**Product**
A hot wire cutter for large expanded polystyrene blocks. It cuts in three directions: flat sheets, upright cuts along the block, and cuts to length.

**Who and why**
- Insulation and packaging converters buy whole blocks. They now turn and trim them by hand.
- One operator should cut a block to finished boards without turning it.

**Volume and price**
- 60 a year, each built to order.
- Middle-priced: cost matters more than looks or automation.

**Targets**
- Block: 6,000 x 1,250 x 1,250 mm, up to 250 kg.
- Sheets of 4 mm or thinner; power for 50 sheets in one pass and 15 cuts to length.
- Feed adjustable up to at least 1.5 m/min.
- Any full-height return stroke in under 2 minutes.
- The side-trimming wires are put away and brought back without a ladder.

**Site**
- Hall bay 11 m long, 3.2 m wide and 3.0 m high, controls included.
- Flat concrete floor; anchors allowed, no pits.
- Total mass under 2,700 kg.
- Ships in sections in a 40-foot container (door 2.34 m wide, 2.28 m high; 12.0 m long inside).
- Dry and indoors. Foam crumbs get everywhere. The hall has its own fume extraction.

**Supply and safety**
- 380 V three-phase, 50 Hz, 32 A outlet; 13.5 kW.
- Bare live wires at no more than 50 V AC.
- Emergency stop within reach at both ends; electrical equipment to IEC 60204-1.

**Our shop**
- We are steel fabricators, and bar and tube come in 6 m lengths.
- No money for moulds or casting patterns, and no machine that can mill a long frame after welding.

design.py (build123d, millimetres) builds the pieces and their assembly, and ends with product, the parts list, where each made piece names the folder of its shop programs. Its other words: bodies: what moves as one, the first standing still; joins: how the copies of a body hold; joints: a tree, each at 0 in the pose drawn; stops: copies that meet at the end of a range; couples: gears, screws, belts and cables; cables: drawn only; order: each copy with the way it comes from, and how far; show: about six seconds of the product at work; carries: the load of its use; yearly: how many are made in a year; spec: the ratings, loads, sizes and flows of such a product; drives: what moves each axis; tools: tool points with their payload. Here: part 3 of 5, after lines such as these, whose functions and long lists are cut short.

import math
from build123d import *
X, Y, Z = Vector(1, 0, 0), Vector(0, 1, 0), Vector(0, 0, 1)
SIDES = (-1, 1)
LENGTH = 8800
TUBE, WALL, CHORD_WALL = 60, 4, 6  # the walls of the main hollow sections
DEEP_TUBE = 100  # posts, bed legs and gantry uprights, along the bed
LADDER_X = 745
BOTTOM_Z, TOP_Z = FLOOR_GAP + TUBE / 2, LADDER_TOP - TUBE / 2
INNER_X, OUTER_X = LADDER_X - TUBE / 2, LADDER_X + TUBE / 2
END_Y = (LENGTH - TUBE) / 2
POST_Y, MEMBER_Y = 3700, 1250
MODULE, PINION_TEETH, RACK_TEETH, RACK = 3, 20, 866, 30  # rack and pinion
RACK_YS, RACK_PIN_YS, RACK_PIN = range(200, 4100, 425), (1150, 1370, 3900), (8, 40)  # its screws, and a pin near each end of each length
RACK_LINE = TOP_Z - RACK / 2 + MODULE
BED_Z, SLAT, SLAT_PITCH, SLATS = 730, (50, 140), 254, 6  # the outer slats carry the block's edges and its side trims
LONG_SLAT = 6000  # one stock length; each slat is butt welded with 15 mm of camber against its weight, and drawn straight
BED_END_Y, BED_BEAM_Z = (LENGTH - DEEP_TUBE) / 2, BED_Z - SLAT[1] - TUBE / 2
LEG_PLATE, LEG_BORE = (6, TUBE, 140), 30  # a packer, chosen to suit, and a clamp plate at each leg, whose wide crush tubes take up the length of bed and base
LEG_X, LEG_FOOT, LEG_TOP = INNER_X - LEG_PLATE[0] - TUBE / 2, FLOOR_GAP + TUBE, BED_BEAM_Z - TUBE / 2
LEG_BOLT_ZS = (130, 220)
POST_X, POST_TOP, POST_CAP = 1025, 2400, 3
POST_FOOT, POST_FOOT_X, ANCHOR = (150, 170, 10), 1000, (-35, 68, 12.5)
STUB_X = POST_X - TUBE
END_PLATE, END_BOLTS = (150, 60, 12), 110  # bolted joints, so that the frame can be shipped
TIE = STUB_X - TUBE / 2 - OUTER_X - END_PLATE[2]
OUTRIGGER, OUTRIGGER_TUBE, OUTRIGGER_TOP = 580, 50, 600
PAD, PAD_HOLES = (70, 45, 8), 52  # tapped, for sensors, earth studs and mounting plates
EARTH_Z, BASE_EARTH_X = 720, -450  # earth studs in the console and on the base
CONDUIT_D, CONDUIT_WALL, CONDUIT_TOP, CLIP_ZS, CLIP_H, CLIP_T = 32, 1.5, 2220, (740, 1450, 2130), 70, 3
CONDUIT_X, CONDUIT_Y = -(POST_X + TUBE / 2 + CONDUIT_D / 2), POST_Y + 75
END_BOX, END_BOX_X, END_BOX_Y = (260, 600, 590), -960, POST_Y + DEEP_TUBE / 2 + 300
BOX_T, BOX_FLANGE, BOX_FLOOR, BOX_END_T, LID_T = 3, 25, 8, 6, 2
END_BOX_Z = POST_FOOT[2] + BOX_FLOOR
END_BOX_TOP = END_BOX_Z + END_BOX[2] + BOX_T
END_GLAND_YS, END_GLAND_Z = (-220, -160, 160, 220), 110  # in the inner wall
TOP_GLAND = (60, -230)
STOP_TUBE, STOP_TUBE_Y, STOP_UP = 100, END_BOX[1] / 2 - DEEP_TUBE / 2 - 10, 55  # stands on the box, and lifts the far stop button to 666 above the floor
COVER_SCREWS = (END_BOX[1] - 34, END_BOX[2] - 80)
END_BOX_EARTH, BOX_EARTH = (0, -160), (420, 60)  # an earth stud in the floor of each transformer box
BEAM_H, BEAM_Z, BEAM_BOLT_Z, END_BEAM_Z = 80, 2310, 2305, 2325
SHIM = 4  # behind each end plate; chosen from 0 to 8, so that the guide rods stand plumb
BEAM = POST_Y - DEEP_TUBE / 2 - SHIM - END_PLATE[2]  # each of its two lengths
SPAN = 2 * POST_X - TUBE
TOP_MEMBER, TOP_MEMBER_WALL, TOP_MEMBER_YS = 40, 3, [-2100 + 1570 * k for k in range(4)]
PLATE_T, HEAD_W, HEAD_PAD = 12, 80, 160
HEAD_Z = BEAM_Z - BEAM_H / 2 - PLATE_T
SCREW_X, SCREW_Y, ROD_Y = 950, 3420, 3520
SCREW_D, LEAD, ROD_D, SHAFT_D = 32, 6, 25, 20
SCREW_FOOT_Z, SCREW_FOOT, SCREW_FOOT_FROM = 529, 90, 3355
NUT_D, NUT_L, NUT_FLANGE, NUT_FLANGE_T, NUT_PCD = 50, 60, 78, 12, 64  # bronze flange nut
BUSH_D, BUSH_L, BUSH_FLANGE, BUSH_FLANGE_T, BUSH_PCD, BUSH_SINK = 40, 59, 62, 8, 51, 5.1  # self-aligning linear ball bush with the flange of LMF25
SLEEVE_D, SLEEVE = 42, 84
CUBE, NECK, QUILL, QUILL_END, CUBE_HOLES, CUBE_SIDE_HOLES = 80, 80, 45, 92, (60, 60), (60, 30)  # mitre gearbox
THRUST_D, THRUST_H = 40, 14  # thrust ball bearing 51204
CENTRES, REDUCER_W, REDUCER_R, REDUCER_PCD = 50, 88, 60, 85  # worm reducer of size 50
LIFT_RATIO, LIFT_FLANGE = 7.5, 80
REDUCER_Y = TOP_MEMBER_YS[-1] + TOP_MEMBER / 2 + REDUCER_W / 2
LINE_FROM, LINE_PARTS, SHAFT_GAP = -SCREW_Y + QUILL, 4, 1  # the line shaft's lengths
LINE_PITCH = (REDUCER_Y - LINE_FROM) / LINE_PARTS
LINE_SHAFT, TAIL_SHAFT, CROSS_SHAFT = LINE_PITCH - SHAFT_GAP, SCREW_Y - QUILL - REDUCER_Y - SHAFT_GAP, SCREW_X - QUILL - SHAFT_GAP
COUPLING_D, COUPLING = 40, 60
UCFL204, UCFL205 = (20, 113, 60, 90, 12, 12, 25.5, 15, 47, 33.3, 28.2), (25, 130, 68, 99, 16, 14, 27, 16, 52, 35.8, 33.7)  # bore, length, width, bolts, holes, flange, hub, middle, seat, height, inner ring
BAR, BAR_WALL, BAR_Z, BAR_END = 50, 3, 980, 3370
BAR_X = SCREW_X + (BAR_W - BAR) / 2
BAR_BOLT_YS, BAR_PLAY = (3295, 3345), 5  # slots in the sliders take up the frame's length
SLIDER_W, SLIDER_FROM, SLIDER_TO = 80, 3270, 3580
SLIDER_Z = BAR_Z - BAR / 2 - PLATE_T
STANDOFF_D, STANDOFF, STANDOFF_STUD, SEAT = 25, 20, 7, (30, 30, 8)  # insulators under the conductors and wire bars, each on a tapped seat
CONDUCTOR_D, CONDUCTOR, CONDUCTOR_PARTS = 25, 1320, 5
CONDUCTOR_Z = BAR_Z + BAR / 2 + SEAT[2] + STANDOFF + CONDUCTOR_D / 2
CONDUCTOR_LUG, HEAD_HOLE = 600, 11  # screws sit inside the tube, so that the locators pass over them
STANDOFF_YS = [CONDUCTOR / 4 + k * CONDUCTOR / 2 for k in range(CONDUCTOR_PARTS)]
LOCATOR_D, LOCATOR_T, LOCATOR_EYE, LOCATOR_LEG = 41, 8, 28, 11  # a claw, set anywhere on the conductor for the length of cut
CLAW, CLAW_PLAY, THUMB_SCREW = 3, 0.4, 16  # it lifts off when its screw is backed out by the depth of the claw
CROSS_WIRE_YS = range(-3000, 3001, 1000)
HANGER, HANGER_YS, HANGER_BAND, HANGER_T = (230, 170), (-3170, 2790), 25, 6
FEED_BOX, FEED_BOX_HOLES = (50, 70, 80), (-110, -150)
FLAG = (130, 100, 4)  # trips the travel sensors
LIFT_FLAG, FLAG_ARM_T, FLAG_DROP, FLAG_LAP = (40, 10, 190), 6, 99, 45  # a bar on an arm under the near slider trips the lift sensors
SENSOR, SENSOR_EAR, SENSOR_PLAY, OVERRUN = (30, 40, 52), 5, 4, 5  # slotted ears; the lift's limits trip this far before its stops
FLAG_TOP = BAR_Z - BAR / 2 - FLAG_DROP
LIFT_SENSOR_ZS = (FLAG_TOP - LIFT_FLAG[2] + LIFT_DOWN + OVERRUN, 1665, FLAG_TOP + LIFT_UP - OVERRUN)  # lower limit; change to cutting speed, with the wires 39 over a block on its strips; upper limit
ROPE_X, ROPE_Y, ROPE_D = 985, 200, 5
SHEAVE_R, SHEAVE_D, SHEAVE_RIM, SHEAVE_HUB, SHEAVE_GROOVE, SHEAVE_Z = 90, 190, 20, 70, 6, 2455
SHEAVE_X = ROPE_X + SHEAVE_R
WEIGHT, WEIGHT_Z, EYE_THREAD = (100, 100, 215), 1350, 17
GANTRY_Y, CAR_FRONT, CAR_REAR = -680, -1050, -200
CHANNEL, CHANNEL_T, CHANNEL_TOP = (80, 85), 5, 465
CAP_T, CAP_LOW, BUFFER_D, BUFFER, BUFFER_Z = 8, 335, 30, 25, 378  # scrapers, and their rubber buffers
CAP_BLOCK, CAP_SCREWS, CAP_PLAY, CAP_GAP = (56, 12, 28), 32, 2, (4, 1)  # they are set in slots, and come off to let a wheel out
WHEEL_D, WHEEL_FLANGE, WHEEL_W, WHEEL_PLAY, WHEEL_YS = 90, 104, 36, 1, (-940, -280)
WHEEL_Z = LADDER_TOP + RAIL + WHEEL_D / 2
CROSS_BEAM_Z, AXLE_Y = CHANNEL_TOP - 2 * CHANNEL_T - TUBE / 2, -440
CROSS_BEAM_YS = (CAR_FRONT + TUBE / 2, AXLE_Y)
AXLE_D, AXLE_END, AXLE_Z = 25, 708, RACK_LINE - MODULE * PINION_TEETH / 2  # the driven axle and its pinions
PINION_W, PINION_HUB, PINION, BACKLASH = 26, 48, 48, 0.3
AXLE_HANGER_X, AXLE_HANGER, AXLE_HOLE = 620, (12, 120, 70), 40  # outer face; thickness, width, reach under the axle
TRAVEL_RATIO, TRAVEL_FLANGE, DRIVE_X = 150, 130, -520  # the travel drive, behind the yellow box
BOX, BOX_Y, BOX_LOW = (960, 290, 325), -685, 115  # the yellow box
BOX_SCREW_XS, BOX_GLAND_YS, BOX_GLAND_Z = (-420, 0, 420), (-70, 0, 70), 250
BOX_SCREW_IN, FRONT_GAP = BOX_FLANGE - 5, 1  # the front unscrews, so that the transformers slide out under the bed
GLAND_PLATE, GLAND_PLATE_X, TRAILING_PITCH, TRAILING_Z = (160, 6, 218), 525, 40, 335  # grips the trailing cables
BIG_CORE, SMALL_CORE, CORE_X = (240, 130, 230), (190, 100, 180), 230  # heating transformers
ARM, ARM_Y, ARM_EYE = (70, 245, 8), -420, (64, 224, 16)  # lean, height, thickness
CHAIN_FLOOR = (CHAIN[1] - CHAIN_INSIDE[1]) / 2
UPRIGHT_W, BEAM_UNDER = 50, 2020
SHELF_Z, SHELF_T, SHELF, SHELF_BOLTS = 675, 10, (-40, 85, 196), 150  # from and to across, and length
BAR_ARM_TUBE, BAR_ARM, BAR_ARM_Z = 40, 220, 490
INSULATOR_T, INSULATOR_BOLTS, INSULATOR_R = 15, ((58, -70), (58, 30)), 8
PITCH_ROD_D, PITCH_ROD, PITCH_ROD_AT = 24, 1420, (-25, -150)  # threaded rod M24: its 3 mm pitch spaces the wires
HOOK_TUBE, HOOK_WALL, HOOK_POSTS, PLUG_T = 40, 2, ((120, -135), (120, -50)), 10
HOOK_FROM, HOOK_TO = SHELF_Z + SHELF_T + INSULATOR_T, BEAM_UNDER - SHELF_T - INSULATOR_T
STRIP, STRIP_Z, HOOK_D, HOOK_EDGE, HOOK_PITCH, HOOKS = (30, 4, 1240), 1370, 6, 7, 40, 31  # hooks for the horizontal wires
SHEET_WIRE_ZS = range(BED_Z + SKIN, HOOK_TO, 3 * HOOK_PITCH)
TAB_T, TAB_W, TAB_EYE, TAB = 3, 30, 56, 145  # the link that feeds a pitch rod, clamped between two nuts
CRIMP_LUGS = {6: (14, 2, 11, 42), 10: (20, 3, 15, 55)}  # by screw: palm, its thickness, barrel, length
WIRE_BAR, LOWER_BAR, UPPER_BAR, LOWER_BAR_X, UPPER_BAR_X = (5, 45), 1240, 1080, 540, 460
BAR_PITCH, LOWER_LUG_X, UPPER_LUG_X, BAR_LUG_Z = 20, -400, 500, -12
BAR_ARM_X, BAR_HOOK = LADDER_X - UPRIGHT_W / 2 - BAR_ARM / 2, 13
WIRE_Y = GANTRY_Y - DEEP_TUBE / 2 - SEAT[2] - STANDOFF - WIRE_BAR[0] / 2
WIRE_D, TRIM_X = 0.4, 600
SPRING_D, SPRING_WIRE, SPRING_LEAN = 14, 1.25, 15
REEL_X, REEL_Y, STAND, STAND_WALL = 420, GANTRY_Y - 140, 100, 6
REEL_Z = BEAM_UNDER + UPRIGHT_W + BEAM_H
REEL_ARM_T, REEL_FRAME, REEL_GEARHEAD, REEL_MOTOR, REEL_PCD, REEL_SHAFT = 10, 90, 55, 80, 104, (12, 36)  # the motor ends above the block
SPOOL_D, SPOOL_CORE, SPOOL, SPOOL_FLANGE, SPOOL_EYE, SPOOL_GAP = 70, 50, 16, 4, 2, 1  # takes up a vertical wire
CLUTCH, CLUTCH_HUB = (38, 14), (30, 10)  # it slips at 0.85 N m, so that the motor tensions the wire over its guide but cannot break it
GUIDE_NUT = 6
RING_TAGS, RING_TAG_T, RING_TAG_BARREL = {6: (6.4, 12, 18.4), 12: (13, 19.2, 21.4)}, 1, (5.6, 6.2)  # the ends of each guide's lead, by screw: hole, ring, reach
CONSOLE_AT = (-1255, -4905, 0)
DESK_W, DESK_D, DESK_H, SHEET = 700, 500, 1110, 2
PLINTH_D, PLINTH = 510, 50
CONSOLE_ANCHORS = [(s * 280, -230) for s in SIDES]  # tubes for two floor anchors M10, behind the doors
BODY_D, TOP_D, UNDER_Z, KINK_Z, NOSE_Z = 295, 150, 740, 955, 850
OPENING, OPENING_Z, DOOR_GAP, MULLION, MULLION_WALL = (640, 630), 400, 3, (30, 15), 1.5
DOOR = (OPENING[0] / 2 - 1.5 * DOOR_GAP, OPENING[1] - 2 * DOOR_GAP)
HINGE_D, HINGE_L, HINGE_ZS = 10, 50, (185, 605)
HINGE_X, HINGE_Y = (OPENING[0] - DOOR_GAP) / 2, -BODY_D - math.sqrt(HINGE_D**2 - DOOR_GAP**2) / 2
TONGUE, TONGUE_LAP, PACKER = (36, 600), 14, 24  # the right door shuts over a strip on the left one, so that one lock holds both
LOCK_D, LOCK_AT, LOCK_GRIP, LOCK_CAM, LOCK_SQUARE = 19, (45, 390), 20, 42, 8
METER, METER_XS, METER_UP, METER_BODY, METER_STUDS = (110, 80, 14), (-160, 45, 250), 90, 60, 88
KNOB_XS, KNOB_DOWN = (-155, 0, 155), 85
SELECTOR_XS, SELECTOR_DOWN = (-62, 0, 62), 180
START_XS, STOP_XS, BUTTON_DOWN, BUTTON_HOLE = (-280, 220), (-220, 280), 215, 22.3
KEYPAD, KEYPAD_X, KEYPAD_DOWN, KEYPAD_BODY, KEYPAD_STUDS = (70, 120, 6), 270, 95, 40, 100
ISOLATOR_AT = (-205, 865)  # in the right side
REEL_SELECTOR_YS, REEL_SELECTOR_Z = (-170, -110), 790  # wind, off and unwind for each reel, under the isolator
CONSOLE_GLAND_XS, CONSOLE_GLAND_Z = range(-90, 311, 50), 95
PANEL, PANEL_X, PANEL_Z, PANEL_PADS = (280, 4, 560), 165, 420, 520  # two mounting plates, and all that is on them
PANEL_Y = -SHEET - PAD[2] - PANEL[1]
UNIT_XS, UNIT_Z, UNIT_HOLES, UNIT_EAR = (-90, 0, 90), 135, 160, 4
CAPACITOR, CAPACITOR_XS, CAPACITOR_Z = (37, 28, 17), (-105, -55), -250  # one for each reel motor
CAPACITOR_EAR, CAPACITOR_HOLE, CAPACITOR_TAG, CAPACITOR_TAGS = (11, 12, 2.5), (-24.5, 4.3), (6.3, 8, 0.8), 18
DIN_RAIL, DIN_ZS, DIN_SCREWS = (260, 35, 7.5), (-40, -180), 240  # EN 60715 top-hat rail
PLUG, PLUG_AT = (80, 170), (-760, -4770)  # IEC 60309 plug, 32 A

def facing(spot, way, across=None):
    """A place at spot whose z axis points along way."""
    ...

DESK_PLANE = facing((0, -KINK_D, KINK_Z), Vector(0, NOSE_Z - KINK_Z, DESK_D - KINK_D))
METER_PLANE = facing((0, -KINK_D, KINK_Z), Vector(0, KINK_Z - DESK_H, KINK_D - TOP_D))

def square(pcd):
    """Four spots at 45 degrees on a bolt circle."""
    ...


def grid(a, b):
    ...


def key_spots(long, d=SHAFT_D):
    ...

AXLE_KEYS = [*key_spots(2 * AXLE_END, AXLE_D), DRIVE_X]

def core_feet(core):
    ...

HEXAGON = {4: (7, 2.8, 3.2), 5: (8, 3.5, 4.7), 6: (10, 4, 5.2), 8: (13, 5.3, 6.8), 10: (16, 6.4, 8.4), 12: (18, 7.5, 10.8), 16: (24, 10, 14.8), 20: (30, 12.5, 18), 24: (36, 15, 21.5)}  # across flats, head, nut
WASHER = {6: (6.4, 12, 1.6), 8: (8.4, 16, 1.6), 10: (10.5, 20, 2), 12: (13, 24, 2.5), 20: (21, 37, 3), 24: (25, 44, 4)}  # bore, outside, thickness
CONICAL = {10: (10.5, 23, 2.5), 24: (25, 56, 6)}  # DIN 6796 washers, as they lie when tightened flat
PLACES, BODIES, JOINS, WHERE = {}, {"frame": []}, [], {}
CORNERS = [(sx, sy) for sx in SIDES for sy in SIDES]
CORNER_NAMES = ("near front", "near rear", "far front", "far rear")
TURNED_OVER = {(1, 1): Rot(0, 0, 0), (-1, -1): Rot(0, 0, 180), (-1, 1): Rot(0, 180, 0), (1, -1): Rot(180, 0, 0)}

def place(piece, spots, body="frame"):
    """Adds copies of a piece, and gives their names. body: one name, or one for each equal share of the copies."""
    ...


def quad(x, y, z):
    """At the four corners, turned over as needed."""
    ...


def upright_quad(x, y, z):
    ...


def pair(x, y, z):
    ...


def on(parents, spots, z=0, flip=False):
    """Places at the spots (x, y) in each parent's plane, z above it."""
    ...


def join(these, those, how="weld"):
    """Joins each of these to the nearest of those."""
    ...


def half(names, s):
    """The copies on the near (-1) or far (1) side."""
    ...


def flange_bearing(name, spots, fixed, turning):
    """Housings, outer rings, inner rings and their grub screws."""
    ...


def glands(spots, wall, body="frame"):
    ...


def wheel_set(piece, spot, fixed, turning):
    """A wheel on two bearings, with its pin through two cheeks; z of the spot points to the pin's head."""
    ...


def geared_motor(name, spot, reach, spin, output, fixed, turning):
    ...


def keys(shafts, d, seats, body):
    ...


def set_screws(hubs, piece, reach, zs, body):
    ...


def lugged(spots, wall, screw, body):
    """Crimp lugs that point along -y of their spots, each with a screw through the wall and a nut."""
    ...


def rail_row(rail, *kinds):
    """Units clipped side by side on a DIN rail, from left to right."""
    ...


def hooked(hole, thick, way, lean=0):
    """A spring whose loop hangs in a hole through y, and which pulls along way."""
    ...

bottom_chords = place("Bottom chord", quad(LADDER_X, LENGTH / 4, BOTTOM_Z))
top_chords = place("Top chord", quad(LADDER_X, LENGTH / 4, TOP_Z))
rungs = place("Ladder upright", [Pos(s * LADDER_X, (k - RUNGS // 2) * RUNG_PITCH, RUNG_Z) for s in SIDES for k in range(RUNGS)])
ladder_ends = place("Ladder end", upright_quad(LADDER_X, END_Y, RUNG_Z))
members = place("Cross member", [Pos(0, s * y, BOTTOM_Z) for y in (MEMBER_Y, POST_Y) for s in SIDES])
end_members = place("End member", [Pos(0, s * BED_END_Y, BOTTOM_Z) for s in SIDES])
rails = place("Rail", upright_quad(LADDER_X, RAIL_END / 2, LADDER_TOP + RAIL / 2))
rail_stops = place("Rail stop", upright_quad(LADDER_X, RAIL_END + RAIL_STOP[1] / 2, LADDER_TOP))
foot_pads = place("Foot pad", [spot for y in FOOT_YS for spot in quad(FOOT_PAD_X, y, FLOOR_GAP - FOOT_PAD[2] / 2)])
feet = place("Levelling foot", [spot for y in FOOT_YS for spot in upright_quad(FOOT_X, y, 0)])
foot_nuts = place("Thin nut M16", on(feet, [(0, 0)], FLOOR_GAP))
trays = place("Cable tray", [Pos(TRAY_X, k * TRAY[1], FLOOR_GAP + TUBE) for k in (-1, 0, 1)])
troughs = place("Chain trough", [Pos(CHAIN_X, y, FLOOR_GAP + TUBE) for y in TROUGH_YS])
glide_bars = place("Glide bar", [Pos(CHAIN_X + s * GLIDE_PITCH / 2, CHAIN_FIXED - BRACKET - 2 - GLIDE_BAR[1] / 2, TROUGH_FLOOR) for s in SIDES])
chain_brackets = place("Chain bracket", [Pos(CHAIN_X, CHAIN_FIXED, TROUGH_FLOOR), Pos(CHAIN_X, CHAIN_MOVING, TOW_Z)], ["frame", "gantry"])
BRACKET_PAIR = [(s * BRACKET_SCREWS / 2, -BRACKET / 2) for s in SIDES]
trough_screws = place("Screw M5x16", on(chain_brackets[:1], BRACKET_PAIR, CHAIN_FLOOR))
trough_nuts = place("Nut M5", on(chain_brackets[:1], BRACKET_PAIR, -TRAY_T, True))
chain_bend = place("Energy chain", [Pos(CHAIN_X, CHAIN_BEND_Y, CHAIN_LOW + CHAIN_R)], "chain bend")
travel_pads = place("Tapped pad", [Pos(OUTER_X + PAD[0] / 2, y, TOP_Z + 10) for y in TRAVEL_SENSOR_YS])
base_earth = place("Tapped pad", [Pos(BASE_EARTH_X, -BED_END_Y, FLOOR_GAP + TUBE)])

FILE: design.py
racks = place("Rack", [Pos(s * (INNER_X - RACK / 2), 0, RACK_LINE) for s in SIDES])
rack_screws, rack_pins = (place(piece, [facing((s * (INNER_X - RACK), t * y, TOP_Z), -s * X) for s, t in CORNERS for y in ys]) for piece, ys in (("Screw M6x40", RACK_YS), ("Spring pin", RACK_PIN_YS)))
for chords in (bottom_chords, top_chords):
    join(rungs + ladder_ends, chords)
    join(chords[::2], chords[1::2])
for s in SIDES:
    join(members + end_members, half(bottom_chords, s))
join(rails + rail_stops + travel_pads, top_chords)
join(foot_pads, bottom_chords)
join(trays + troughs, members)
join(troughs[::2] + glide_bars, troughs[1:2])
join(rack_pins, racks, "press")
join(rack_pins, top_chords, "press")
join(base_earth, end_members)

# Bed
SLAT_XS = [(k - (SLATS - 1) / 2) * SLAT_PITCH for k in range(SLATS)]
long_slats = place("Long slat", [Pos(x, (LENGTH - LONG_SLAT) / 2, BED_Z - SLAT[1] / 2) for x in SLAT_XS])
short_slats = place("Short slat", [Pos(x, -LONG_SLAT / 2, BED_Z - SLAT[1] / 2) for x in SLAT_XS])
bed_beams = place("Bed beam", [Pos(0, s * BED_END_Y, BED_BEAM_Z) for s in SIDES])
bed_legs = place("Bed leg", upright_quad(LEG_X, BED_END_Y, LEG_FOOT)) + place("Middle leg", [Pos(0, s * BED_END_Y, LEG_FOOT) for s in SIDES])
leg_bolts = place("Bolt M10x150", [facing((sx * OUTER_X, sy * END_Y, z), sx * X) for sx, sy in CORNERS for z in LEG_BOLT_ZS])
leg_packers, leg_clamps = (place("Leg plate", upright_quad(LEG_X + s * (TUBE + LEG_PLATE[0]) / 2, END_Y, sum(LEG_BOLT_ZS) / 2)) for s in (1, -1))
leg_nuts = place("Nut M10", on(leg_bolts, [(0, 0)], -2 * (TUBE + LEG_PLATE[0]), True))
ladder_tubes = place("Crush tube", [WHERE[bolt] for bolt in leg_bolts])
leg_tubes = place("Leg crush tube", on(leg_bolts, [(0, 0)], -TUBE - LEG_PLATE[0]))
join(ladder_tubes, ladder_ends)
join(leg_tubes, bed_legs[:4])
join(long_slats + short_slats + bed_legs, bed_beams)
join(short_slats, long_slats)

# Posts
BOLT_PAIR, PAD_PAIR = [(s * END_BOLTS / 2, 0) for s in SIDES], [(s * PAD_HOLES / 2, 0) for s in SIDES]
post_feet = place("Post foot", quad(POST_FOOT_X, POST_Y, POST_FOOT[2] / 2))
posts = place("Post", upright_quad(POST_X, POST_Y, POST_FOOT[2]))
post_caps = place("Post cap", upright_quad(POST_X, POST_Y, POST_TOP))
post_stubs = place("Post stub", upright_quad(STUB_X, POST_Y, POST_FOOT[2]))
ties = place("Post tie", upright_quad(STUB_X - (TUBE + TIE) / 2, POST_Y, BOTTOM_Z))
tie_plates = place("End plate", [facing((sx * OUTER_X, sy * POST_Y, BOTTOM_Z), sx * X, Y) for sx, sy in CORNERS])
tie_bolts = place("Bolt M10x70", on(tie_plates, BOLT_PAIR, -TUBE, True))
chord_tubes = place("Crush tube", [WHERE[bolt] for bolt in tie_bolts])
screw_plates = place("Screw foot plate", quad(SCREW_X, SCREW_Y, SCREW_FOOT_Z + PLATE_T / 2))
OUTRIGGER_Y = -POST_Y - DEEP_TUBE / 2
outrigger_rails = place("Outrigger rail", [Pos(-POST_X, OUTRIGGER_Y - OUTRIGGER / 2, z) for z in (POST_FOOT[2] + OUTRIGGER_TUBE / 2, OUTRIGGER_TOP - OUTRIGGER_TUBE / 2)])
outrigger_end = place("Outrigger upright", [Pos(-POST_X, OUTRIGGER_Y - OUTRIGGER + OUTRIGGER_TUBE / 2, POST_FOOT[2] + OUTRIGGER_TUBE)])
lift_pads = place("Tapped pad", [facing((-POST_X, DEEP_TUBE / 2 - POST_Y, z), Y, Z) for z in LIFT_SENSOR_ZS])
sensors = place("Sensor", on(travel_pads + lift_pads, [(0, 0)], PAD[2]))
sensor_screws = place("Screw M5x12", on(sensors, PAD_PAIR, SENSOR_EAR))
conduit = place("Conduit", [Pos(CONDUIT_X, CONDUIT_Y, END_BOX_TOP)])
conduit_bush = place("Conduit bush", [Pos(CONDUIT_X, CONDUIT_Y, CONDUIT_TOP)])
clips = place("Conduit clip", [Pos(-POST_X, POST_Y, z) for z in CLIP_ZS])
join(posts + post_stubs, post_feet)
join(post_caps + outrigger_rails + lift_pads + clips, posts)
join(ties + screw_plates, post_stubs)
join(tie_plates, ties)
join(chord_tubes, bottom_chords)
join(conduit_bush, conduit, "press")
join(outrigger_rails, outrigger_end)
join(clips, conduit)

# End box
END = Pos(END_BOX_X, END_BOX_Y, END_BOX_Z)
end_floor, end_shell = place("End box floor", [END]), place("End box shell", [END])
end_top = place("End box top", [END * Pos(0, 0, END_BOX[2])])
end_foot = place("Post foot", [Pos(END_BOX_X, END_BOX_Y + (END_BOX[1] - POST_FOOT[1]) / 2, POST_FOOT[2] / 2)])
end_cover = place("End box cover", [END * Pos(-END_BOX[0] / 2, 0, END_BOX[2] / 2)])
cover_screws = place("Screw M5x10", [END * facing((-END_BOX[0] / 2 - LID_T, y, END_BOX[2] / 2 + z), -X) for y, z in grid(*COVER_SCREWS)])
cover_nuts = place("Weld nut M5", on(cover_screws, [(0, 0)], -LID_T - BOX_T, True))
end_core = place("Small transformer core", [END * Rot(0, 0, 90)]) + place("Small transformer coil", [END * Rot(0, 0, 90)])
end_core_screws = place("Screw M8x12", on(end_core[:1], core_feet(SMALL_CORE), 4))
end_glands, end_gland_nuts = glands([END * facing((END_BOX[0] / 2, y, END_GLAND_Z), X) for y in END_GLAND_YS] + [END * Pos(*TOP_GLAND, END_BOX[2] + BOX_T)], BOX_T)
stop_tube = place("Stop tube", [END * Pos(0, STOP_TUBE_Y, END_BOX[2] + BOX_T)])
stop_cap = place("Post cap", on(stop_tube, [(0, 0)], STOP_TUBE))
end_stop = place("Stop button", [WHERE[stop_tube[0]] * facing((0, DEEP_TUBE / 2, STOP_UP), Y)])
end_contacts = place("Contact block", on(end_stop, [(0, 0)], -WALL))
join(end_shell + end_foot, end_floor)
join(cover_nuts, end_shell)
join(end_shell + conduit + stop_tube, end_top)
join(stop_cap, stop_tube)
join(end_shell, posts)

# Top frame
top_beams = place("Top beam", upright_quad(POST_X, BEAM / 2, BEAM_Z))
beam_shims = place("Shim", [facing((sx * POST_X, sy * (POST_Y - DEEP_TUBE / 2), BEAM_BOLT_Z), -sy * Y, sx * sy * Z) for sx, sy in CORNERS])
beam_plates = place("End plate", on(beam_shims, [(0, 0)], SHIM))
beam_bolts = place("Bolt M10x120", on(beam_shims, BOLT_PAIR, -DEEP_TUBE, True))
end_beams = place("End beam", [Pos(0, s * POST_Y, END_BEAM_Z) for s in SIDES])
end_beam_shims = place("Shim", [facing((sx * SPAN / 2, sy * POST_Y, END_BEAM_Z), -sx * X, -sx * sy * Z) for sx, sy in CORNERS])
end_beam_plates = place("End plate", on(end_beam_shims, [(0, 0)], SHIM))
end_beam_bolts = place("Bolt M10x80", on(end_beam_shims, BOLT_PAIR, -TUBE, True))
post_tubes = place("Long crush tube", [WHERE[bolt] for bolt in beam_bolts]), place("Crush tube", [WHERE[bolt] for bolt in end_beam_bolts])
top_members = place("Top member", [Pos(0, y, BEAM_Z) for y in TOP_MEMBER_YS[:-1]]) + place("Motor member", [Pos(0, TOP_MEMBER_YS[-1], BEAM_Z)])
head_plates = place("Head plate", [Pos(0, s * SCREW_Y, HEAD_Z) * TURNED_OVER[s, s] for s in SIDES])
cheeks = place("Sheave cheek", [Pos(SHEAVE_X, ROPE_Y + s * (CHANNEL[0] - CHANNEL_T) / 2, SHEAVE_Z) for s in SIDES])
keeper = place("Rope keeper", [Pos(SHEAVE_X + SHEAVE_R, ROPE_Y, BEAM_Z)])
join(top_beams[::2], top_beams[1::2])
join(beam_plates + cheeks + keeper, top_beams)
join(end_beam_plates, end_beams)
join(post_tubes[0] + post_tubes[1], posts)
for s in SIDES:
    join(top_members + head_plates, half(top_beams, s))

# Lift drive. The far corner boxes lie upside down, so that four right-hand screws turn the same way.
SCREWS, CROSS_SHAFTS, BARS = [f"{name} screw" for name in CORNER_NAMES], ["front cross shaft", "rear cross shaft"], ["near bar", "far bar"]
LIFT_DRIVE = Pos(0, REDUCER_Y, BEAM_Z) * Rot(0, 0, 180)
lift_drive = geared_motor("Lift", LIFT_DRIVE, LIFT_FLANGE, 0, Y, "frame", "line shaft")
brake = place("Lift brake", [WHERE["Lift cowl-1"]])
lift_drive_screws = place("Screw M8x50", [facing((x, TOP_MEMBER_YS[-1] - TOP_MEMBER / 2, BEAM_Z + z), -Y) for x, z in square(REDUCER_PCD)])
motor_tubes = place("Motor crush tube", [WHERE[screw] for screw in lift_drive_screws])
join(motor_tubes, top_members)
line_shafts = place("Line shaft", [Pos(0, LINE_FROM + (k + 0.5) * LINE_PITCH, BEAM_Z) * Rot(0, 0, 90) for k in range(LINE_PARTS)], "line shaft")
tail_shaft = place("Tail shaft", [Pos(0, (REDUCER_Y - LINE_FROM) / 2, BEAM_Z) * Rot(0, 0, 90)], "line shaft")
line_keys = keys(line_shafts, SHAFT_D, key_spots(LINE_SHAFT), "line shaft")
tail_keys = keys(tail_shaft, SHAFT_D, key_spots(TAIL_SHAFT), "line shaft")
couplings = place("Coupling", [facing((0, LINE_FROM + k * LINE_PITCH, BEAM_Z), Y, Z) for k in range(1, LINE_PARTS)], "line shaft")
coupling_screws = set_screws(couplings, "Set screw M8x10", SHAFT_D / 2 + 10, (-COUPLING / 4, COUPLING / 4), "line shaft")
line_bearings = flange_bearing("UCFL204", [facing((0, y + TOP_MEMBER / 2, BEAM_Z), Y) for y in TOP_MEMBER_YS[:-1]], "frame", "line shaft")
line_bolts = place("Bolt M10x65", on(line_bearings[0], [(s * UCFL204[3] / 2, 0) for s in SIDES], UCFL204[5]))
member_tubes = place("Short crush tube", on(line_bolts, [(0, 0)], -UCFL204[5]))
join(member_tubes, top_members)
line_nuts = place("Nut M10", on(line_bolts, [(0, 0)], -UCFL204[5] - TOP_MEMBER, True))
tees = place("Bevel housing", [facing((0, s * SCREW_Y, BEAM_Z), -s * X, -s * Y) for s in SIDES])
tee_wheels = place("Bevel wheel", [facing((0, s * SCREW_Y, BEAM_Z), -s * X, Z) for s in SIDES], CROSS_SHAFTS)
tee_pinions = place("Bevel pinion", [facing((0, s * SCREW_Y, BEAM_Z), -s * Y, Z) for s in SIDES], "line shaft")
corner_boxes = place("Bevel housing", [Pos(sx * SCREW_X, sy * SCREW_Y, BEAM_Z) * TURNED_OVER[-sx, 1] for sx, sy in CORNERS])
corner_wheels = place("Bevel wheel", [WHERE[box] for box in corner_boxes], SCREWS)
corner_pinions = place("Bevel pinion", [facing((sx * SCREW_X, sy * SCREW_Y, BEAM_Z), -sx * X, Z) for sx, sy in CORNERS], 2 * CROSS_SHAFTS)
tee_grubs = set_screws(tee_pinions, "Set screw M6x6", SHAFT_D / 2 + 6, [QUILL_END - 6], "line shaft")
corner_grubs = set_screws(corner_pinions, "Set screw M6x6", SHAFT_D / 2 + 6, [QUILL_END - 6], 2 * CROSS_SHAFTS)
cross_shafts = place("Cross shaft", [Pos(sx * (SCREW_X - QUILL) / 2, sy * SCREW_Y, BEAM_Z) for sx, sy in CORNERS], 2 * CROSS_SHAFTS)
cross_keys = keys(cross_shafts, SHAFT_D, key_spots(CROSS_SHAFT), 2 * CROSS_SHAFTS)
box_screws = place("Screw M8x20", on(upright_quad(SCREW_X, SCREW_Y, HEAD_Z), grid(*CUBE_HOLES), 0, True) + on(head_plates, grid(*CUBE_SIDE_HOLES[::-1]), 0, True))
screws = place("Lead screw", [Pos(sx * SCREW_X, sy * SCREW_Y, 0) * TURNED_OVER[-sx, -sx] for sx, sy in CORNERS], SCREWS)
screw_keys = keys([WHERE[screw] * facing((0, 0, BEAM_Z), X, Z) for screw in screws], SHAFT_D, [0], SCREWS)
THRUST_Z = BEAM_Z + CUBE / 2
thrust_seats = place("Thrust bearing seat washer", upright_quad(SCREW_X, SCREW_Y, THRUST_Z))

thrust_balls = place("Thrust bearing balls", upright_quad(SCREW_X, SCREW_Y, THRUST_Z + THRUST_H / 2))
thrust_tops = place("Thrust bearing shaft washer", on(thrust_seats, [(0, 0)], THRUST_H, True), SCREWS)
screw_nuts = [place("Thin nut M20", on(thrust_seats, [(0, 0)], THRUST_H + z), SCREWS) for z in (0, 10)]
foot_bearings = flange_bearing("UCFL204", [facing((sx * SCREW_X, sy * SCREW_Y, SCREW_FOOT_Z), -Z, sx * Y) for sx, sy in CORNERS], "frame", SCREWS)
foot_bolts = place("Bolt M10x25", on(foot_bearings[0], [(s * UCFL204[3] / 2, 0) for s in SIDES], UCFL204[5]))
rods = place("Guide rod", upright_quad(SCREW_X, ROD_Y, SCREW_FOOT_Z))
low_sleeves, high_sleeves = (place("Stop sleeve", [facing((sx * SCREW_X, sy * ROD_Y, z), Z, sx * Y) for sx, sy in CORNERS]) for z in (SCREW_FOOT_Z + PLATE_T + SLEEVE / 2, HEAD_Z - SLEEVE / 2))
low_sleeve_screws, high_sleeve_screws = (set_screws(sleeves, "Set screw M8x10", ROD_D / 2 + 10, [0], "frame") for sleeves in (low_sleeves, high_sleeves))

# Cross-cut bars
bars = [place(piece, [spot], BARS[k // 2])[0] for k, (piece, spot) in enumerate(zip(3 * ["Lift bar"] + ["Rope bar"], quad(BAR_X, 0, BAR_Z)))]
sliders = place("Slider plate", upright_quad(SCREW_X, SCREW_Y, SLIDER_Z), BARS)
lead_nuts = place("Lead nut", upright_quad(SCREW_X, SCREW_Y, SLIDER_Z), BARS)
lead_nut_screws = place("Screw M6x20", on(lead_nuts, square(NUT_PCD), -NUT_FLANGE_T, True), BARS)
bushes = place("Ball bush", upright_quad(SCREW_X, ROD_Y, SLIDER_Z), BARS)
bush_screws = place("Screw M5x12", on(bushes, square(BUSH_PCD), BUSH_SINK - BUSH_FLANGE_T, True), BARS)
bar_washers = place("Washer M10", [facing((sx * SCREW_X, sy * y, z), way) for sx, sy in CORNERS for y in BAR_BOLT_YS for z, way in ((BAR_Z + BAR / 2, Z), (SLIDER_Z, -Z))], BARS)
bar_bolts, bar_nuts = (place(piece, on(bar_washers[k::2], [(0, 0)], WASHER[10][2]), BARS) for k, piece in enumerate(("Bolt M10x80", "Lock nut M10")))
bar_tubes = place("Bar crush tube", [WHERE[washer] for washer in bar_washers[::2]], BARS)
bar_seats = place("Insulator seat", [Pos(sx * SCREW_X, sy * y, BAR_Z + BAR / 2) for sx, sy in CORNERS for y in STANDOFF_YS], BARS)
bar_standoffs = place("Standoff insulator", on(bar_seats, [(0, 0)], SEAT[2]), BARS)
conductors = place("Conductor", [Pos(s * SCREW_X, (k - CONDUCTOR_PARTS // 2) * CONDUCTOR, CONDUCTOR_Z) for s in SIDES for k in range(CONDUCTOR_PARTS)], BARS)
conductor_screws = place("Screw M6x12", on(bar_standoffs, [(0, 0)], STANDOFF + BAR_WALL), BARS)
conductor_lugs = lugged([facing((s * SCREW_X, CONDUCTOR_PARTS // 2 * CONDUCTOR + CONDUCTOR_LUG, CONDUCTOR_Z - CONDUCTOR_D / 2), -Z, -s * Y) for s in SIDES], BAR_WALL, "Screw M6x12", BARS)
locators = place("Wire locator", [Pos(s * SCREW_X, y, CONDUCTOR_Z) * TURNED_OVER[-s, -s] for s in SIDES for y in CROSS_WIRE_YS], BARS)
thumb_screws = place("Thumb screw", [WHERE[locator] * facing((-CONDUCTOR_D / 2 - THUMB_SCREW, 0, 0), -X) for locator in locators], BARS)
cross_springs = place("Cross wire spring", [hooked((SCREW_X - LOCATOR_EYE, y, CONDUCTOR_Z), LOCATOR_T, -X) for y in CROSS_WIRE_YS], "far bar")
hangers = place("Cable hanger", [Pos(SCREW_X, y, BAR_Z - BAR / 2) for y in HANGER_YS], "far bar")
feed_box = place("Feed box", [WHERE[hangers[1]] * Pos(HANGER_T / 2, HANGER_BAND / 2, sum(FEED_BOX_HOLES) / 2) * Rot(0, 0, 180)], "far bar")
feed_box_screws = place("Screw M5x12", [WHERE[hangers[1]] * facing((-HANGER_T / 2, HANGER_BAND / 2, z), -X) for z in FEED_BOX_HOLES], "far bar")
lift_flag = place("Lift flag", [Pos(-POST_X, LIFT_FLAG[1] / 2 - SLIDER_TO, FLAG_TOP)], "near bar")
flag_arm = place("Flag arm", [Pos(-POST_X, LIFT_FLAG[1] - SLIDER_TO, FLAG_TOP)], "near bar")
bar_eye = place("Long eye bolt", [Pos(ROPE_X, ROPE_Y, BAR_Z + BAR / 2) * Rot(0, 0, 90)], "far bar")
eye_tube = place("Bar crush tube", [WHERE[bar_eye[0]]], "far bar")
eye_washer, eye_nut = (place(piece, on(bar_eye, [(0, 0)], -BAR - z, True), "far bar") for piece, z in (("Washer M10", 0), ("Lock nut M10", WASHER[10][2])))
sheave = wheel_set("Sheave", facing((SHEAVE_X, ROPE_Y, SHEAVE_Z), -Y), "frame", "sheave")
weight = place("Counterweight", [Pos(SHEAVE_X + SHEAVE_R, ROPE_Y, WEIGHT_Z + WEIGHT[2])], "counterweight")
eye = place("Eye bolt", [WHERE[weight[0]]], "counterweight")
JOINS += [[a, b, "weld"] for a, b in [*zip(bars[::2], bars[1::2]), *zip(hangers, bars[2:]), (eye_tube[0], bars[3])]]
JOINS += [[name, bars[k * len(bars) // len(names)], "weld"] for names in (bar_tubes, bar_seats) for k, name in enumerate(names)]
join(flag_arm, sliders)
join(lift_flag, flag_arm)
JOINS += [[a, b, "weld"] for s in SIDES for a, b in zip(half(conductors, s), half(conductors, s)[1:])]
join(cross_springs, locators, "linked")

# Carriage
WHEELS = [f"{name} wheel" for name in CORNER_NAMES]
channels = place("Side channel", [Pos(s * LADDER_X, (CAR_FRONT + CAR_REAR) / 2, CHANNEL_TOP) for s in SIDES], "gantry")
scrapers = place("Rail scraper", [Pos(s * LADDER_X, y, CHANNEL_TOP) for s in SIDES for y in (CAR_FRONT - CAP_T / 2, CAR_REAR + CAP_T / 2)], "gantry")
scraper_blocks = place("Scraper block", [Pos(s * LADDER_X, y, CHANNEL_TOP) for s in SIDES for y in (CAR_FRONT + CAP_BLOCK[1] / 2, CAR_REAR - CAP_BLOCK[1] / 2)], "gantry")
CAP_FACES = [facing((s * LADDER_X, y + t * CAP_T, 0), t * Y, t * X) for s in SIDES for t, y in zip(SIDES, (CAR_FRONT, CAR_REAR))]
scraper_washers = place("Washer M6", on(CAP_FACES, [(s * CAP_SCREWS / 2, -CHANNEL_TOP - CAP_BLOCK[2] / 2) for s in SIDES]), "gantry")
scraper_screws = place("Screw M6x20", on(scraper_washers, [(0, 0)], WASHER[6][2]), "gantry")
buffers = place("Buffer", on(CAP_FACES, [(0, -BUFFER_Z)]), "gantry")
cross_beams = place("Cross beam", [Pos(0, y, CROSS_BEAM_Z) for y in CROSS_BEAM_YS], "gantry")
gantry_stubs = place("Gantry stub", [Pos(s * LADDER_X, GANTRY_Y, CHANNEL_TOP) for s in SIDES], "gantry")
stub_flanges = place("Stub flange", [Pos(s * LADDER_X, GANTRY_Y, SHELF_Z) for s in SIDES], "gantry")
bar_arms = place("Wire bar arm", pair(BAR_ARM_X, GANTRY_Y - (DEEP_TUBE - BAR_ARM_TUBE) / 2, BAR_ARM_Z), "gantry")
axle_hangers = place("Axle hanger", [Pos(s * (AXLE_HANGER_X - AXLE_HANGER[0] / 2), AXLE_Y, AXLE_Z) for s in SIDES], "gantry")
reducer_hanger = place("Reducer hanger", [Pos(DRIVE_X + (REDUCER_W + AXLE_HANGER[0]) / 2, AXLE_Y, AXLE_Z)], "gantry")
box_walls = [place(piece, [Pos(0, BOX_Y - s * BOX[1] / 2, BOX_LOW) * TURNED_OVER[s, s]], "gantry")[0] for s, piece in zip(SIDES, ("Box back", "Box front"))]
box_floor = place("Box floor", [Pos(0, BOX_Y, BOX_LOW + BOX_T)], "gantry")
box_ends = place("Box end", [Pos(s * (BOX[0] - BOX_END_T) / 2, BOX_Y, BOX_LOW) for s in SIDES], "gantry")
box_lid = place("Box lid", [Pos(0, BOX_Y, BOX_LOW + BOX[2])], "gantry")
lid_screws = place("Screw M5x10", on(box_lid, [(x, s * (BOX[1] / 2 - BOX_SCREW_IN)) for x in BOX_SCREW_XS for s in SIDES], LID_T), "gantry")
lid_nuts = place("Weld nut M5", on(lid_screws, [(0, 0)], -LID_T - BOX_T, True), "gantry")
front_screws = place("Screw M5x10", on(box_walls[1:], [(x, BOX_SCREW_IN) for x in BOX_SCREW_XS], 0, True), "gantry")
cores, coils = (place(f"Transformer {part}", on(box_floor, [(s * CORE_X, 0) for s in SIDES], BOX_FLOOR), "gantry") for part in ("core", "coil"))
core_screws = place("Screw M8x12", on(cores, core_feet(BIG_CORE), 4), "gantry")
box_glands, box_gland_nuts = glands([facing((s * BOX[0] / 2, BOX_Y + y, BOX_LOW + BOX_GLAND_Z), s * X) for s in SIDES for y in BOX_GLAND_YS], BOX_END_T, "gantry")
gland_plate = place("Gland plate", [Pos(GLAND_PLATE_X, AXLE_Y + TUBE / 2, TRAILING_Z)], "gantry")
trailing_glands, trailing_gland_nuts = glands([WHERE[gland_plate[0]] * facing(((k - 1.5) * TRAILING_PITCH, GLAND_PLATE[1], 0), Y) for k in range(4)], GLAND_PLATE[1], "gantry")
tow_plate = place("Tow plate", [WHERE[chain_brackets[1]]], "gantry")
tow_screws = place("Screw M5x10", on(chain_brackets[1:], BRACKET_PAIR, CHAIN_FLOOR), "gantry")
cable_arm = place("Cable arm", [Pos(-LADDER_X - 20, ARM_Y, CHANNEL_TOP)], "gantry")
grommet = place("Grommet", [WHERE[cable_arm[0]] * facing((0, *ARM_EYE[:2]), X)], "gantry")
travel_flag = place("Sensor flag", [Pos(LADDER_X + (CHANNEL[0] + FLAG[1]) / 2, ARM_Y + 20, CHANNEL_TOP - CHANNEL[1]) * Rot(0, 0, 90)], "gantry")
wheels = [wheel_set("Plain wheel" if sx > 0 else "Guide wheel", facing((sx * LADDER_X, WHEEL_YS[sy > 0], WHEEL_Z), sx * X), "gantry", body) for (sx, sy), body in zip(CORNERS, WHEELS)]
TRAVEL_DRIVE = facing((DRIVE_X, AXLE_Y, AXLE_Z), Y, -Z)
travel_drive = geared_motor("Travel", TRAVEL_DRIVE, TRAVEL_FLANGE, 90, X, "gantry", "drive axle")
travel_drive_washers = place("Washer M8", [facing((DRIVE_X + REDUCER_W / 2 + AXLE_HANGER[0], AXLE_Y + y, AXLE_Z + z), X) for y, z in square(REDUCER_PCD)], "gantry")
travel_drive_screws = place("Screw M8x25", on(travel_drive_washers, [(0, 0)], WASHER[8][2]), "gantry")
axle = place("Drive axle", [Pos(0, AXLE_Y, AXLE_Z)], "drive axle")
axle_keys = keys(axle, AXLE_D, AXLE_KEYS, "drive axle")
axle_bearings = flange_bearing("UCFL205", [facing((s * AXLE_HANGER_X, AXLE_Y, AXLE_Z), s * X, Z) for s in SIDES], "gantry", "drive axle")
axle_washers = place("Washer M12", on(axle_bearings[0], [(s * UCFL205[3] / 2, 0) for s in SIDES], UCFL205[5]), "gantry")
axle_bolts = place("Bolt M12x30", on(axle_washers, [(0, 0)], WASHER[12][2]), "gantry")
pinions = place("Pinion", [facing((s * AXLE_END, AXLE_Y, AXLE_Z), -s * X, Z) for s in SIDES], "drive axle")
pinion_screws = set_screws(pinions, "Set screw M8x10", AXLE_D / 2 + 10, [(PINION + PINION_W) / 2], "drive axle")
join(scraper_blocks + gantry_stubs + cable_arm + travel_flag, channels)
join(stub_flanges + bar_arms, gantry_stubs)
join(lid_nuts, box_walls)
join(axle_hangers + reducer_hanger + gland_plate, cross_beams[1:])
join(tow_plate, gland_plate)
join(box_walls[:1], box_floor)
join(grommet, cable_arm, "press")
for k in (0, 1):
    join(cross_beams, [channels[k]])
    join(box_walls[:1] + box_floor + cross_beams, [box_ends[k]])

# Portal
low_shelves, high_shelves = (place("Shelf", pair(LADDER_X, GANTRY_Y, z), "gantry") for z in (SHELF_Z + SHELF_T / 2, BEAM_UNDER - SHELF_T / 2))
uprights = place("Gantry upright", [Pos(s * LADDER_X, GANTRY_Y, SHELF_Z + SHELF_T) for s in SIDES], "gantry")
GANTRY_BEAM_Z = BEAM_UNDER + UPRIGHT_W / 2
gantry_beam = place("Gantry beam", [Pos(0, GANTRY_Y, GANTRY_BEAM_Z)], "gantry")
stands = place("Reel stand", [Pos(s * REEL_X, GANTRY_Y, REEL_Z - BEAM_H / 2) for s in SIDES], "gantry")
portal_bolts = place("Bolt M12x25", on(stub_flanges, [(0, s * SHELF_BOLTS / 2) for s in SIDES], SHELF_T), "gantry")


def beside_uprights(spots, z, way=Z):
    return [facing((s * (LADDER_X + x), GANTRY_Y + y, z), way) for s in SIDES for x, y in spots]


low_insulators, high_insulators = (place("Insulator plate", pair(LADDER_X, GANTRY_Y, z), "gantry") for z in (HOOK_FROM - INSULATOR_T / 2, HOOK_TO + INSULATOR_T / 2))
INSULATOR_UNDER, INSULATOR_TOP = HOOK_FROM - INSULATOR_T, HOOK_TO + INSULATOR_T
hook_posts = place("Hook post", beside_uprights(HOOK_POSTS, (HOOK_FROM + HOOK_TO) / 2), "gantry")
low_plugs, high_plugs = (place("Post plug", beside_uprights(HOOK_POSTS, z), "gantry") for z in (HOOK_FROM + PLUG_T / 2, HOOK_TO - PLUG_T / 2))
STRIP_X = LADDER_X + HOOK_POSTS[0][0] - (HOOK_TUBE + STRIP[0]) / 2
strips = place("Hook strip", [Pos(s * STRIP_X, GANTRY_Y + y, STRIP_Z) * TURNED_OVER[s, s] * Rot(180 * k, 0, 0) for s in SIDES for k, (_, y) in enumerate(HOOK_POSTS)], "gantry")  # the rear hooks fall between the front ones
post_washers = place("Washer M10", beside_uprights(HOOK_POSTS, INSULATOR_UNDER, -Z) + beside_uprights(HOOK_POSTS, INSULATOR_TOP), "gantry")
post_bolts = place("Bolt M10x30", on(post_washers, [(0, 0)], WASHER[10][2]), "gantry")
shelf_washers = place("Washer M10", beside_uprights(INSULATOR_BOLTS, HOOK_FROM) + beside_uprights(INSULATOR_BOLTS, HOOK_TO, -Z), "gantry")
shelf_bolts = place("Bolt M10x30", on(shelf_washers, [(0, 0)], WASHER[10][2]), "gantry")
# Each insulator is clamped on the rod between two nuts; under the lowest of them the link is clamped by one more, metal to metal
LINK_Z, ROD_AT = INSULATOR_UNDER - WASHER[24][2] - HEXAGON[24][2] - TAB_T, [PITCH_ROD_AT]
pitch_rods = place("Pitch rod", beside_uprights(ROD_AT, INSULATOR_TOP + WASHER[24][2] + HEXAGON[24][2] + 6), "gantry")
inner_nuts = place("Thin nut M24", beside_uprights(ROD_AT, HOOK_FROM) + beside_uprights(ROD_AT, HOOK_TO, -Z), "gantry")
rod_washers = place("Washer M24", beside_uprights(ROD_AT, INSULATOR_UNDER, -Z) + beside_uprights(ROD_AT, INSULATOR_TOP), "gantry")
rod_nuts = place("Nut M24", on(rod_washers, [(0, 0)], WASHER[24][2]), "gantry")
links = place("Feed link", pair(LADDER_X + PITCH_ROD_AT[0], GANTRY_Y + PITCH_ROD_AT[1], LINK_Z + TAB_T / 2), "gantry")
link_washers = place("Conical washer M24", beside_uprights(ROD_AT, LINK_Z, -Z), "gantry")
link_nuts = place("Nut M24", on(link_washers, [(0, 0)], CONICAL[24][2]), "gantry")
link_lugs = place("Crimp lug M10", [facing((s * (LADDER_X + PITCH_ROD_AT[0] + TAB), GANTRY_Y + PITCH_ROD_AT[1], LINK_Z), -Z, s * Y) for s in SIDES], "gantry")
lug_bolts = place("Bolt M10x25", on(link_lugs, [(0, 0)], -TAB_T, True), "gantry")
lug_washers = place("Conical washer M10", on(link_lugs, [(0, 0)], CRIMP_LUGS[10][1]), "gantry")
lug_nuts = place("Nut M10", on(lug_washers, [(0, 0)], CONICAL[10][2]), "gantry")
HOOK_X, HOOK_Y = STRIP_X - STRIP[0] / 2 + HOOK_EDGE, GANTRY_Y + HOOK_POSTS[0][1]
sheet_springs = place("Wire spring", [hooked((HOOK_X, HOOK_Y, z), STRIP[1], -X, -SPRING_LEAN) for z in SHEET_WIRE_ZS], "gantry")
low_seats, high_seats = (place("Insulator seat", [facing((s * x, GANTRY_Y - DEEP_TUBE / 2, z), -Y) for s in SIDES], "gantry") for x, z in ((LOWER_BAR_X, BAR_ARM_Z), (UPPER_BAR_X, GANTRY_BEAM_Z)))
low_standoffs, high_standoffs = (place("Standoff insulator", on(seats, [(0, 0)], SEAT[2]), "gantry") for seats in (low_seats, high_seats))
lower_bar = place("Lower wire bar", [Pos(0, WIRE_Y, BAR_ARM_Z)], "gantry")
upper_bar = place("Upper wire bar", [Pos(0, WIRE_Y, GANTRY_BEAM_Z) * Rot(0, 180, 0)], "gantry")
low_lug, high_lug = (lugged([WHERE[bar[0]] * facing((x, WIRE_BAR[0] / 2, BAR_LUG_Z), Y, across)], WIRE_BAR[0], "Screw M6x16", "gantry") for bar, x, across in ((lower_bar, LOWER_LUG_X, Z), (upper_bar, UPPER_LUG_X, -X)))
bar_tags = place("Ring tag M6", [facing((s * UPPER_BAR_X, WIRE_Y - WIRE_BAR[0] / 2, GANTRY_BEAM_Z), -Y, s * X) for s in SIDES], "gantry")
low_bar_screws = place("Screw M6x16", on(low_standoffs, [(0, 0)], STANDOFF + WIRE_BAR[0]), "gantry")
high_bar_screws = place("Screw M6x16", on(bar_tags, [(0, 0)], RING_TAG_T), "gantry")
trim_springs = place("Wire spring", [hooked((k * TRIM_X, WIRE_Y, BAR_ARM_Z + BAR_HOOK), WIRE_BAR[0], Z) for k in (-1, 0, 1)], "gantry")
REELS, SPOOLS, REEL_TOP = ["near reel", "far reel"], ["near spool", "far spool"], REEL_Z + REEL_ARM_T
reel_arms = place("Reel arm", pair(REEL_X, REEL_Y, REEL_Z + REEL_ARM_T / 2), "gantry")
arm_washers = place("Washer M6", on(stands, [(s * STAND / 3, 0) for s in SIDES], BEAM_H / 2 + REEL_ARM_T), "gantry")
arm_screws = place("Screw M6x20", on(arm_washers, [(0, 0)], WASHER[6][2]), "gantry")
reel_motors = place("Reel motor", [Pos(s * REEL_X, REEL_Y, REEL_Z) for s in SIDES], "gantry")
reel_shafts = place("Reel shaft", [WHERE[motor] for motor in reel_motors], REELS)
reel_washers = place("Washer M6", on(reel_motors, square(REEL_PCD), REEL_ARM_T), "gantry")
reel_screws = place("Screw M6x20", on(reel_washers, [(0, 0)], WASHER[6][2]), "gantry")
spools, clutch_housings, clutch_hubs = (place(piece, on(reel_motors, [(0, 0)], REEL_ARM_T + SPOOL_GAP), body) for piece, body in (("Spool", SPOOLS), ("Clutch housing", SPOOLS), ("Clutch hub", REELS)))
spool_screws = set_screws(clutch_hubs, "Set screw M5x10", REEL_SHAFT[0] / 2 + 9, [SPOOL + CLUTCH_HUB[1] / 2], REELS)
guides = place("Wire guide", [Pos(s * TRIM_X, WIRE_Y, REEL_TOP) for s in SIDES], "gantry")
guide_nuts = place("Thin nut M12", on(guides, [(0, 0)], -REEL_ARM_T, True), "gantry")
guide_tags = place("Ring tag M12", [facing((s * TRIM_X, WIRE_Y, REEL_Z - GUIDE_NUT), -Z, -s * X) for s in SIDES], "gantry")
tag_nuts = place("Thin nut M12", on(guide_tags, [(0, 0)], RING_TAG_T), "gantry")
join(low_shelves + high_shelves, uprights)
join(high_shelves + stands + high_seats, gantry_beam)
join(low_seats, bar_arms)
join(clutch_housings, spools, "press")
join(low_plugs + high_plugs + strips, hook_posts)
join(sheet_springs, strips[2:3], "linked")
join(trim_springs, lower_bar, "linked")

# Console
CONSOLE, DOORS = Pos(*CONSOLE_AT), ["left door", "right door"]
DESK, DIALS, SIDE_X = CONSOLE * DESK_PLANE, CONSOLE * METER_PLANE, (DESK_W - SHEET) / 2
plinth, hood, desk = (place(piece, [CONSOLE]) for piece in ("Plinth", "Hood", "Desk"))
plinth_ends, desk_cheeks = (place(piece, [CONSOLE * Pos(s * SIDE_X, 0, 0) for s in SIDES]) for piece in ("Plinth end", "Desk cheek"))
anchor_tubes = place("Anchor tube", on([CONSOLE], CONSOLE_ANCHORS, PLINTH))
sides = place("Left side", [CONSOLE * Pos(-SIDE_X, 0, 0)]) + place("Right side", [CONSOLE * Pos(SIDE_X, 0, 0)])
desk_floor = place("Desk floor", [CONSOLE * Pos(0, SHEET - BODY_D, UNDER_Z)])
door_frame = place("Door frame", [CONSOLE * Pos(0, -BODY_D, 0)])
mullion = place("Mullion", [CONSOLE * Pos(0, 2 * SHEET + MULLION[1] / 2 - BODY_D, PLINTH)])

packers = place("Mullion packer", [CONSOLE * Pos(0, 1.5 * SHEET - BODY_D, OPENING_Z + s * (OPENING[1] + PACKER) / 2) for s in SIDES])
tongue = place("Door tongue", [CONSOLE * Pos(TONGUE_LAP - TONGUE[0] / 2, 1.5 * SHEET - BODY_D, OPENING_Z)], "left door")
doors = [place(body.capitalize(), [CONSOLE * Pos(s * (DOOR[0] + DOOR_GAP) / 2, -BODY_D, OPENING_Z)], body)[0] for s, body in zip(SIDES, DOORS)]
HINGES = [CONSOLE * Pos(s * HINGE_X, HINGE_Y, z) for s in SIDES for z in HINGE_ZS]
hinge_pins, hinge_caps = place("Hinge pin half", HINGES), place("Hinge upper half", HINGES, DOORS)
LOCK = CONSOLE * facing((LOCK_AT[0], -BODY_D, LOCK_AT[1]), -Y)
UNLOCKED = LOCK * Rot(0, 0, -90)
lock = place("Lock barrel", [LOCK], "right door") + place("Lock plug", [UNLOCKED], "lock")
lock_cam, lock_screw = place("Lock cam", [UNLOCKED], "lock"), place("Screw M4x8", on([LOCK], [(0, 0)], -LOCK_GRIP - 2.1, True), "lock")
lock_nut = place("Lock barrel nut", on([LOCK], [(0, 0)], -SHEET, True), "right door")
panel_pads = place("Tapped pad", [CONSOLE * facing((s * PANEL_X, -SHEET, PANEL_Z + t * PANEL_PADS / 2), -Y) for s, t in CORNERS])
console_earth = place("Tapped pad", [CONSOLE * facing((0, -SHEET, EARTH_Z + PAD[1] / 2), -Y)])
earth_screws = place("Screw M5x8", on(base_earth + console_earth, PAD_PAIR, PAD[2] + 0.8))
earth_tags = place("Earth tag", on(base_earth + console_earth, PAD_PAIR, PAD[2]))
BOX_EARTHS, EARTH_BODIES = on(end_floor, [END_BOX_EARTH]) + on(box_floor, [BOX_EARTH], BOX_FLOOR), ["frame", "gantry"]
box_tags, box_tag_screws = place("Earth tag", BOX_EARTHS, EARTH_BODIES), place("Screw M5x8", on(BOX_EARTHS, [(0, 0)], 0.8), EARTH_BODIES)
panels = place("Mounting plate", [CONSOLE * Pos(s * PANEL_X, PANEL_Y, PANEL_Z) for s in SIDES])
panel_screws = place("Screw M5x10", on(panel_pads, PAD_PAIR, PAD[2] + PANEL[1]))
LEFT, RIGHT = (WHERE[panel] * facing((0, 0, 0), -Y) for panel in panels)
units = place("Inverter", on([LEFT], [(x, UNIT_Z) for x in UNIT_XS[:2]])) + place("Control supply", on([LEFT], [(UNIT_XS[2], UNIT_Z)])) + place("Heat regulator", on([RIGHT], [(x, UNIT_Z) for x in UNIT_XS]))
unit_screws = place("Screw M4x8", on(units, [(0, s * UNIT_HOLES / 2) for s in SIDES], UNIT_EAR))
capacitors = place("Run capacitor", on([LEFT], [(x, CAPACITOR_Z) for x in CAPACITOR_XS]))
capacitor_screws = place("Screw M4x8", on(capacitors, [(CAPACITOR_HOLE[0], 0)], CAPACITOR_EAR[2]))
din_rails = place("DIN rail", on([LEFT, RIGHT], [(0, z) for z in DIN_ZS]))
din_screws = place("Screw M4x6", on(din_rails, [(s * DIN_SCREWS / 2, 0) for s in SIDES], 1))
din_units = [rail_row(rail, *kinds) for rail, kinds in zip(din_rails, (
    2 * ["Breaker"] + 2 * ["Control breaker"] + 4 * ["Relay"], ["Logic module", "Terminal row"], 4 * ["Contactor"] + ["Stop relay"], 3 * ["Heat breaker"] + ["Heat terminal row", "Mains terminal row"]))]
(main_breaker, drive_breaker, control_breaker, reel_breaker, *relays), (logic, terminals), (main, *contactors, stop_relay), (*heat_breakers, heat_terminals, mains_terminals) = din_units
meters, windows = (place(piece, on([DIALS], [(x, METER_UP) for x in METER_XS])) for piece in ("Meter", "Meter window"))
keypads, keypad_knobs = (place(piece, on([DESK], [(s * KEYPAD_X, -KEYPAD_DOWN) for s in SIDES])) for piece in ("Keypad", "Keypad knob"))
stud_nuts = place("Nut M4", on(meters, [(s * METER_STUDS / 2, 0) for s in SIDES], -SHEET, True) + on(keypads, [(0, s * KEYPAD_STUDS / 2) for s in SIDES], -SHEET, True))
pots, pot_nuts, knobs = (place(piece, on([DESK], [(x, -KNOB_DOWN) for x in KNOB_XS], z)) for piece, z in (("Potentiometer", -SHEET), ("Potentiometer nut", 0), ("Knob", 6.5)))
selectors, starts, stops = (place(piece, on([DESK], [(x, -down) for x in xs])) for piece, xs, down in (("Selector", SELECTOR_XS, SELECTOR_DOWN), ("Start button", START_XS, BUTTON_DOWN), ("Stop button", STOP_XS, BUTTON_DOWN)))
contacts = place("Contact block", on(selectors + starts + stops, [(0, 0)], -SHEET))
isolator_handle = place("Isolator handle", [CONSOLE * facing((DESK_W / 2, *ISOLATOR_AT), X)])
isolator = place("Isolator", on(isolator_handle, [(0, 0)], -SHEET))
reel_selectors = place("Reel selector", [CONSOLE * facing((DESK_W / 2, y, REEL_SELECTOR_Z), X) for y in REEL_SELECTOR_YS])
reel_contacts = place("Reel contact block", on(reel_selectors, [(0, 0)], -SHEET))
console_glands, console_gland_nuts = glands([CONSOLE * facing((x, 0, CONSOLE_GLAND_Z), Y) for x in CONSOLE_GLAND_XS], SHEET)
plug = place("Mains plug", [facing((*PLUG_AT, PLUG[0] / 2), X)])
join(plinth_ends + anchor_tubes + hood + door_frame, plinth)
join(sides, plinth_ends)
join(sides + panel_pads + console_earth, hood)
join(sides + packers + hinge_pins, door_frame)
join(packers, mullion)
join(desk_cheeks + desk_floor, desk)
join(door_frame + desk_cheeks, desk_floor)
join(desk_cheeks, sides)
join(hinge_caps + tongue, doors)
join(knobs, pots, "press")
for rail, row in zip(din_rails, din_units):
    join(row, [rail], "clamp")


# ---- Order of assembly


def put(names, way=Z, travel=300, **more):
    return [{"put": list(names), "from": list(way), "travel": travel, **more}]


def each(names, way=Z, travel=300):
    return [step for name in names for step in put([name], way, travel)]


def route(names, *moves, **more):
    return [{"put": list(names), "path": [list(move) for move in moves], **more}]


def axis_of(name):
    return Plane(WHERE[name]).z_dir


def fit(names, travel=40, sign=1):
    """Screws, nuts and the like, each along its own axis."""
    ways = {}
    for name in names:
        ways.setdefault(tuple(round(sign * v, 6) + 0 for v in axis_of(name)), []).append(name)
    return [step for way, alike in ways.items() for step in put(alike, way, travel)]


def group(name, *steps):
    return [{"group": name, "steps": [step for some in steps for step in some]}]


def bearing_unit(bearings, k, way, travel):
    return put([part[k] for part in bearings[:3]], way, travel) + fit([bearings[3][k]], 12)


def mount_wheel(names, label, way):
    out = axis_of(names["wheel"][0])
    return (group(label, put(names["wheel"]), *[put([a, b], out, 50) for a, b in zip(names["outer"], names["inner"])], put(names["clip"], out, 20), fit(names["spacers"]))
            + put([f"@{label}"], way, 250) + put(names["pin"], out, 130) + fit(names["washer"]) + fit(names["nut"]))


def bevel_box(k, tee):
    return [part[k] for part in ((tees, tee_wheels, tee_pinions) if tee else (corner_boxes, corner_wheels, corner_pinions))]
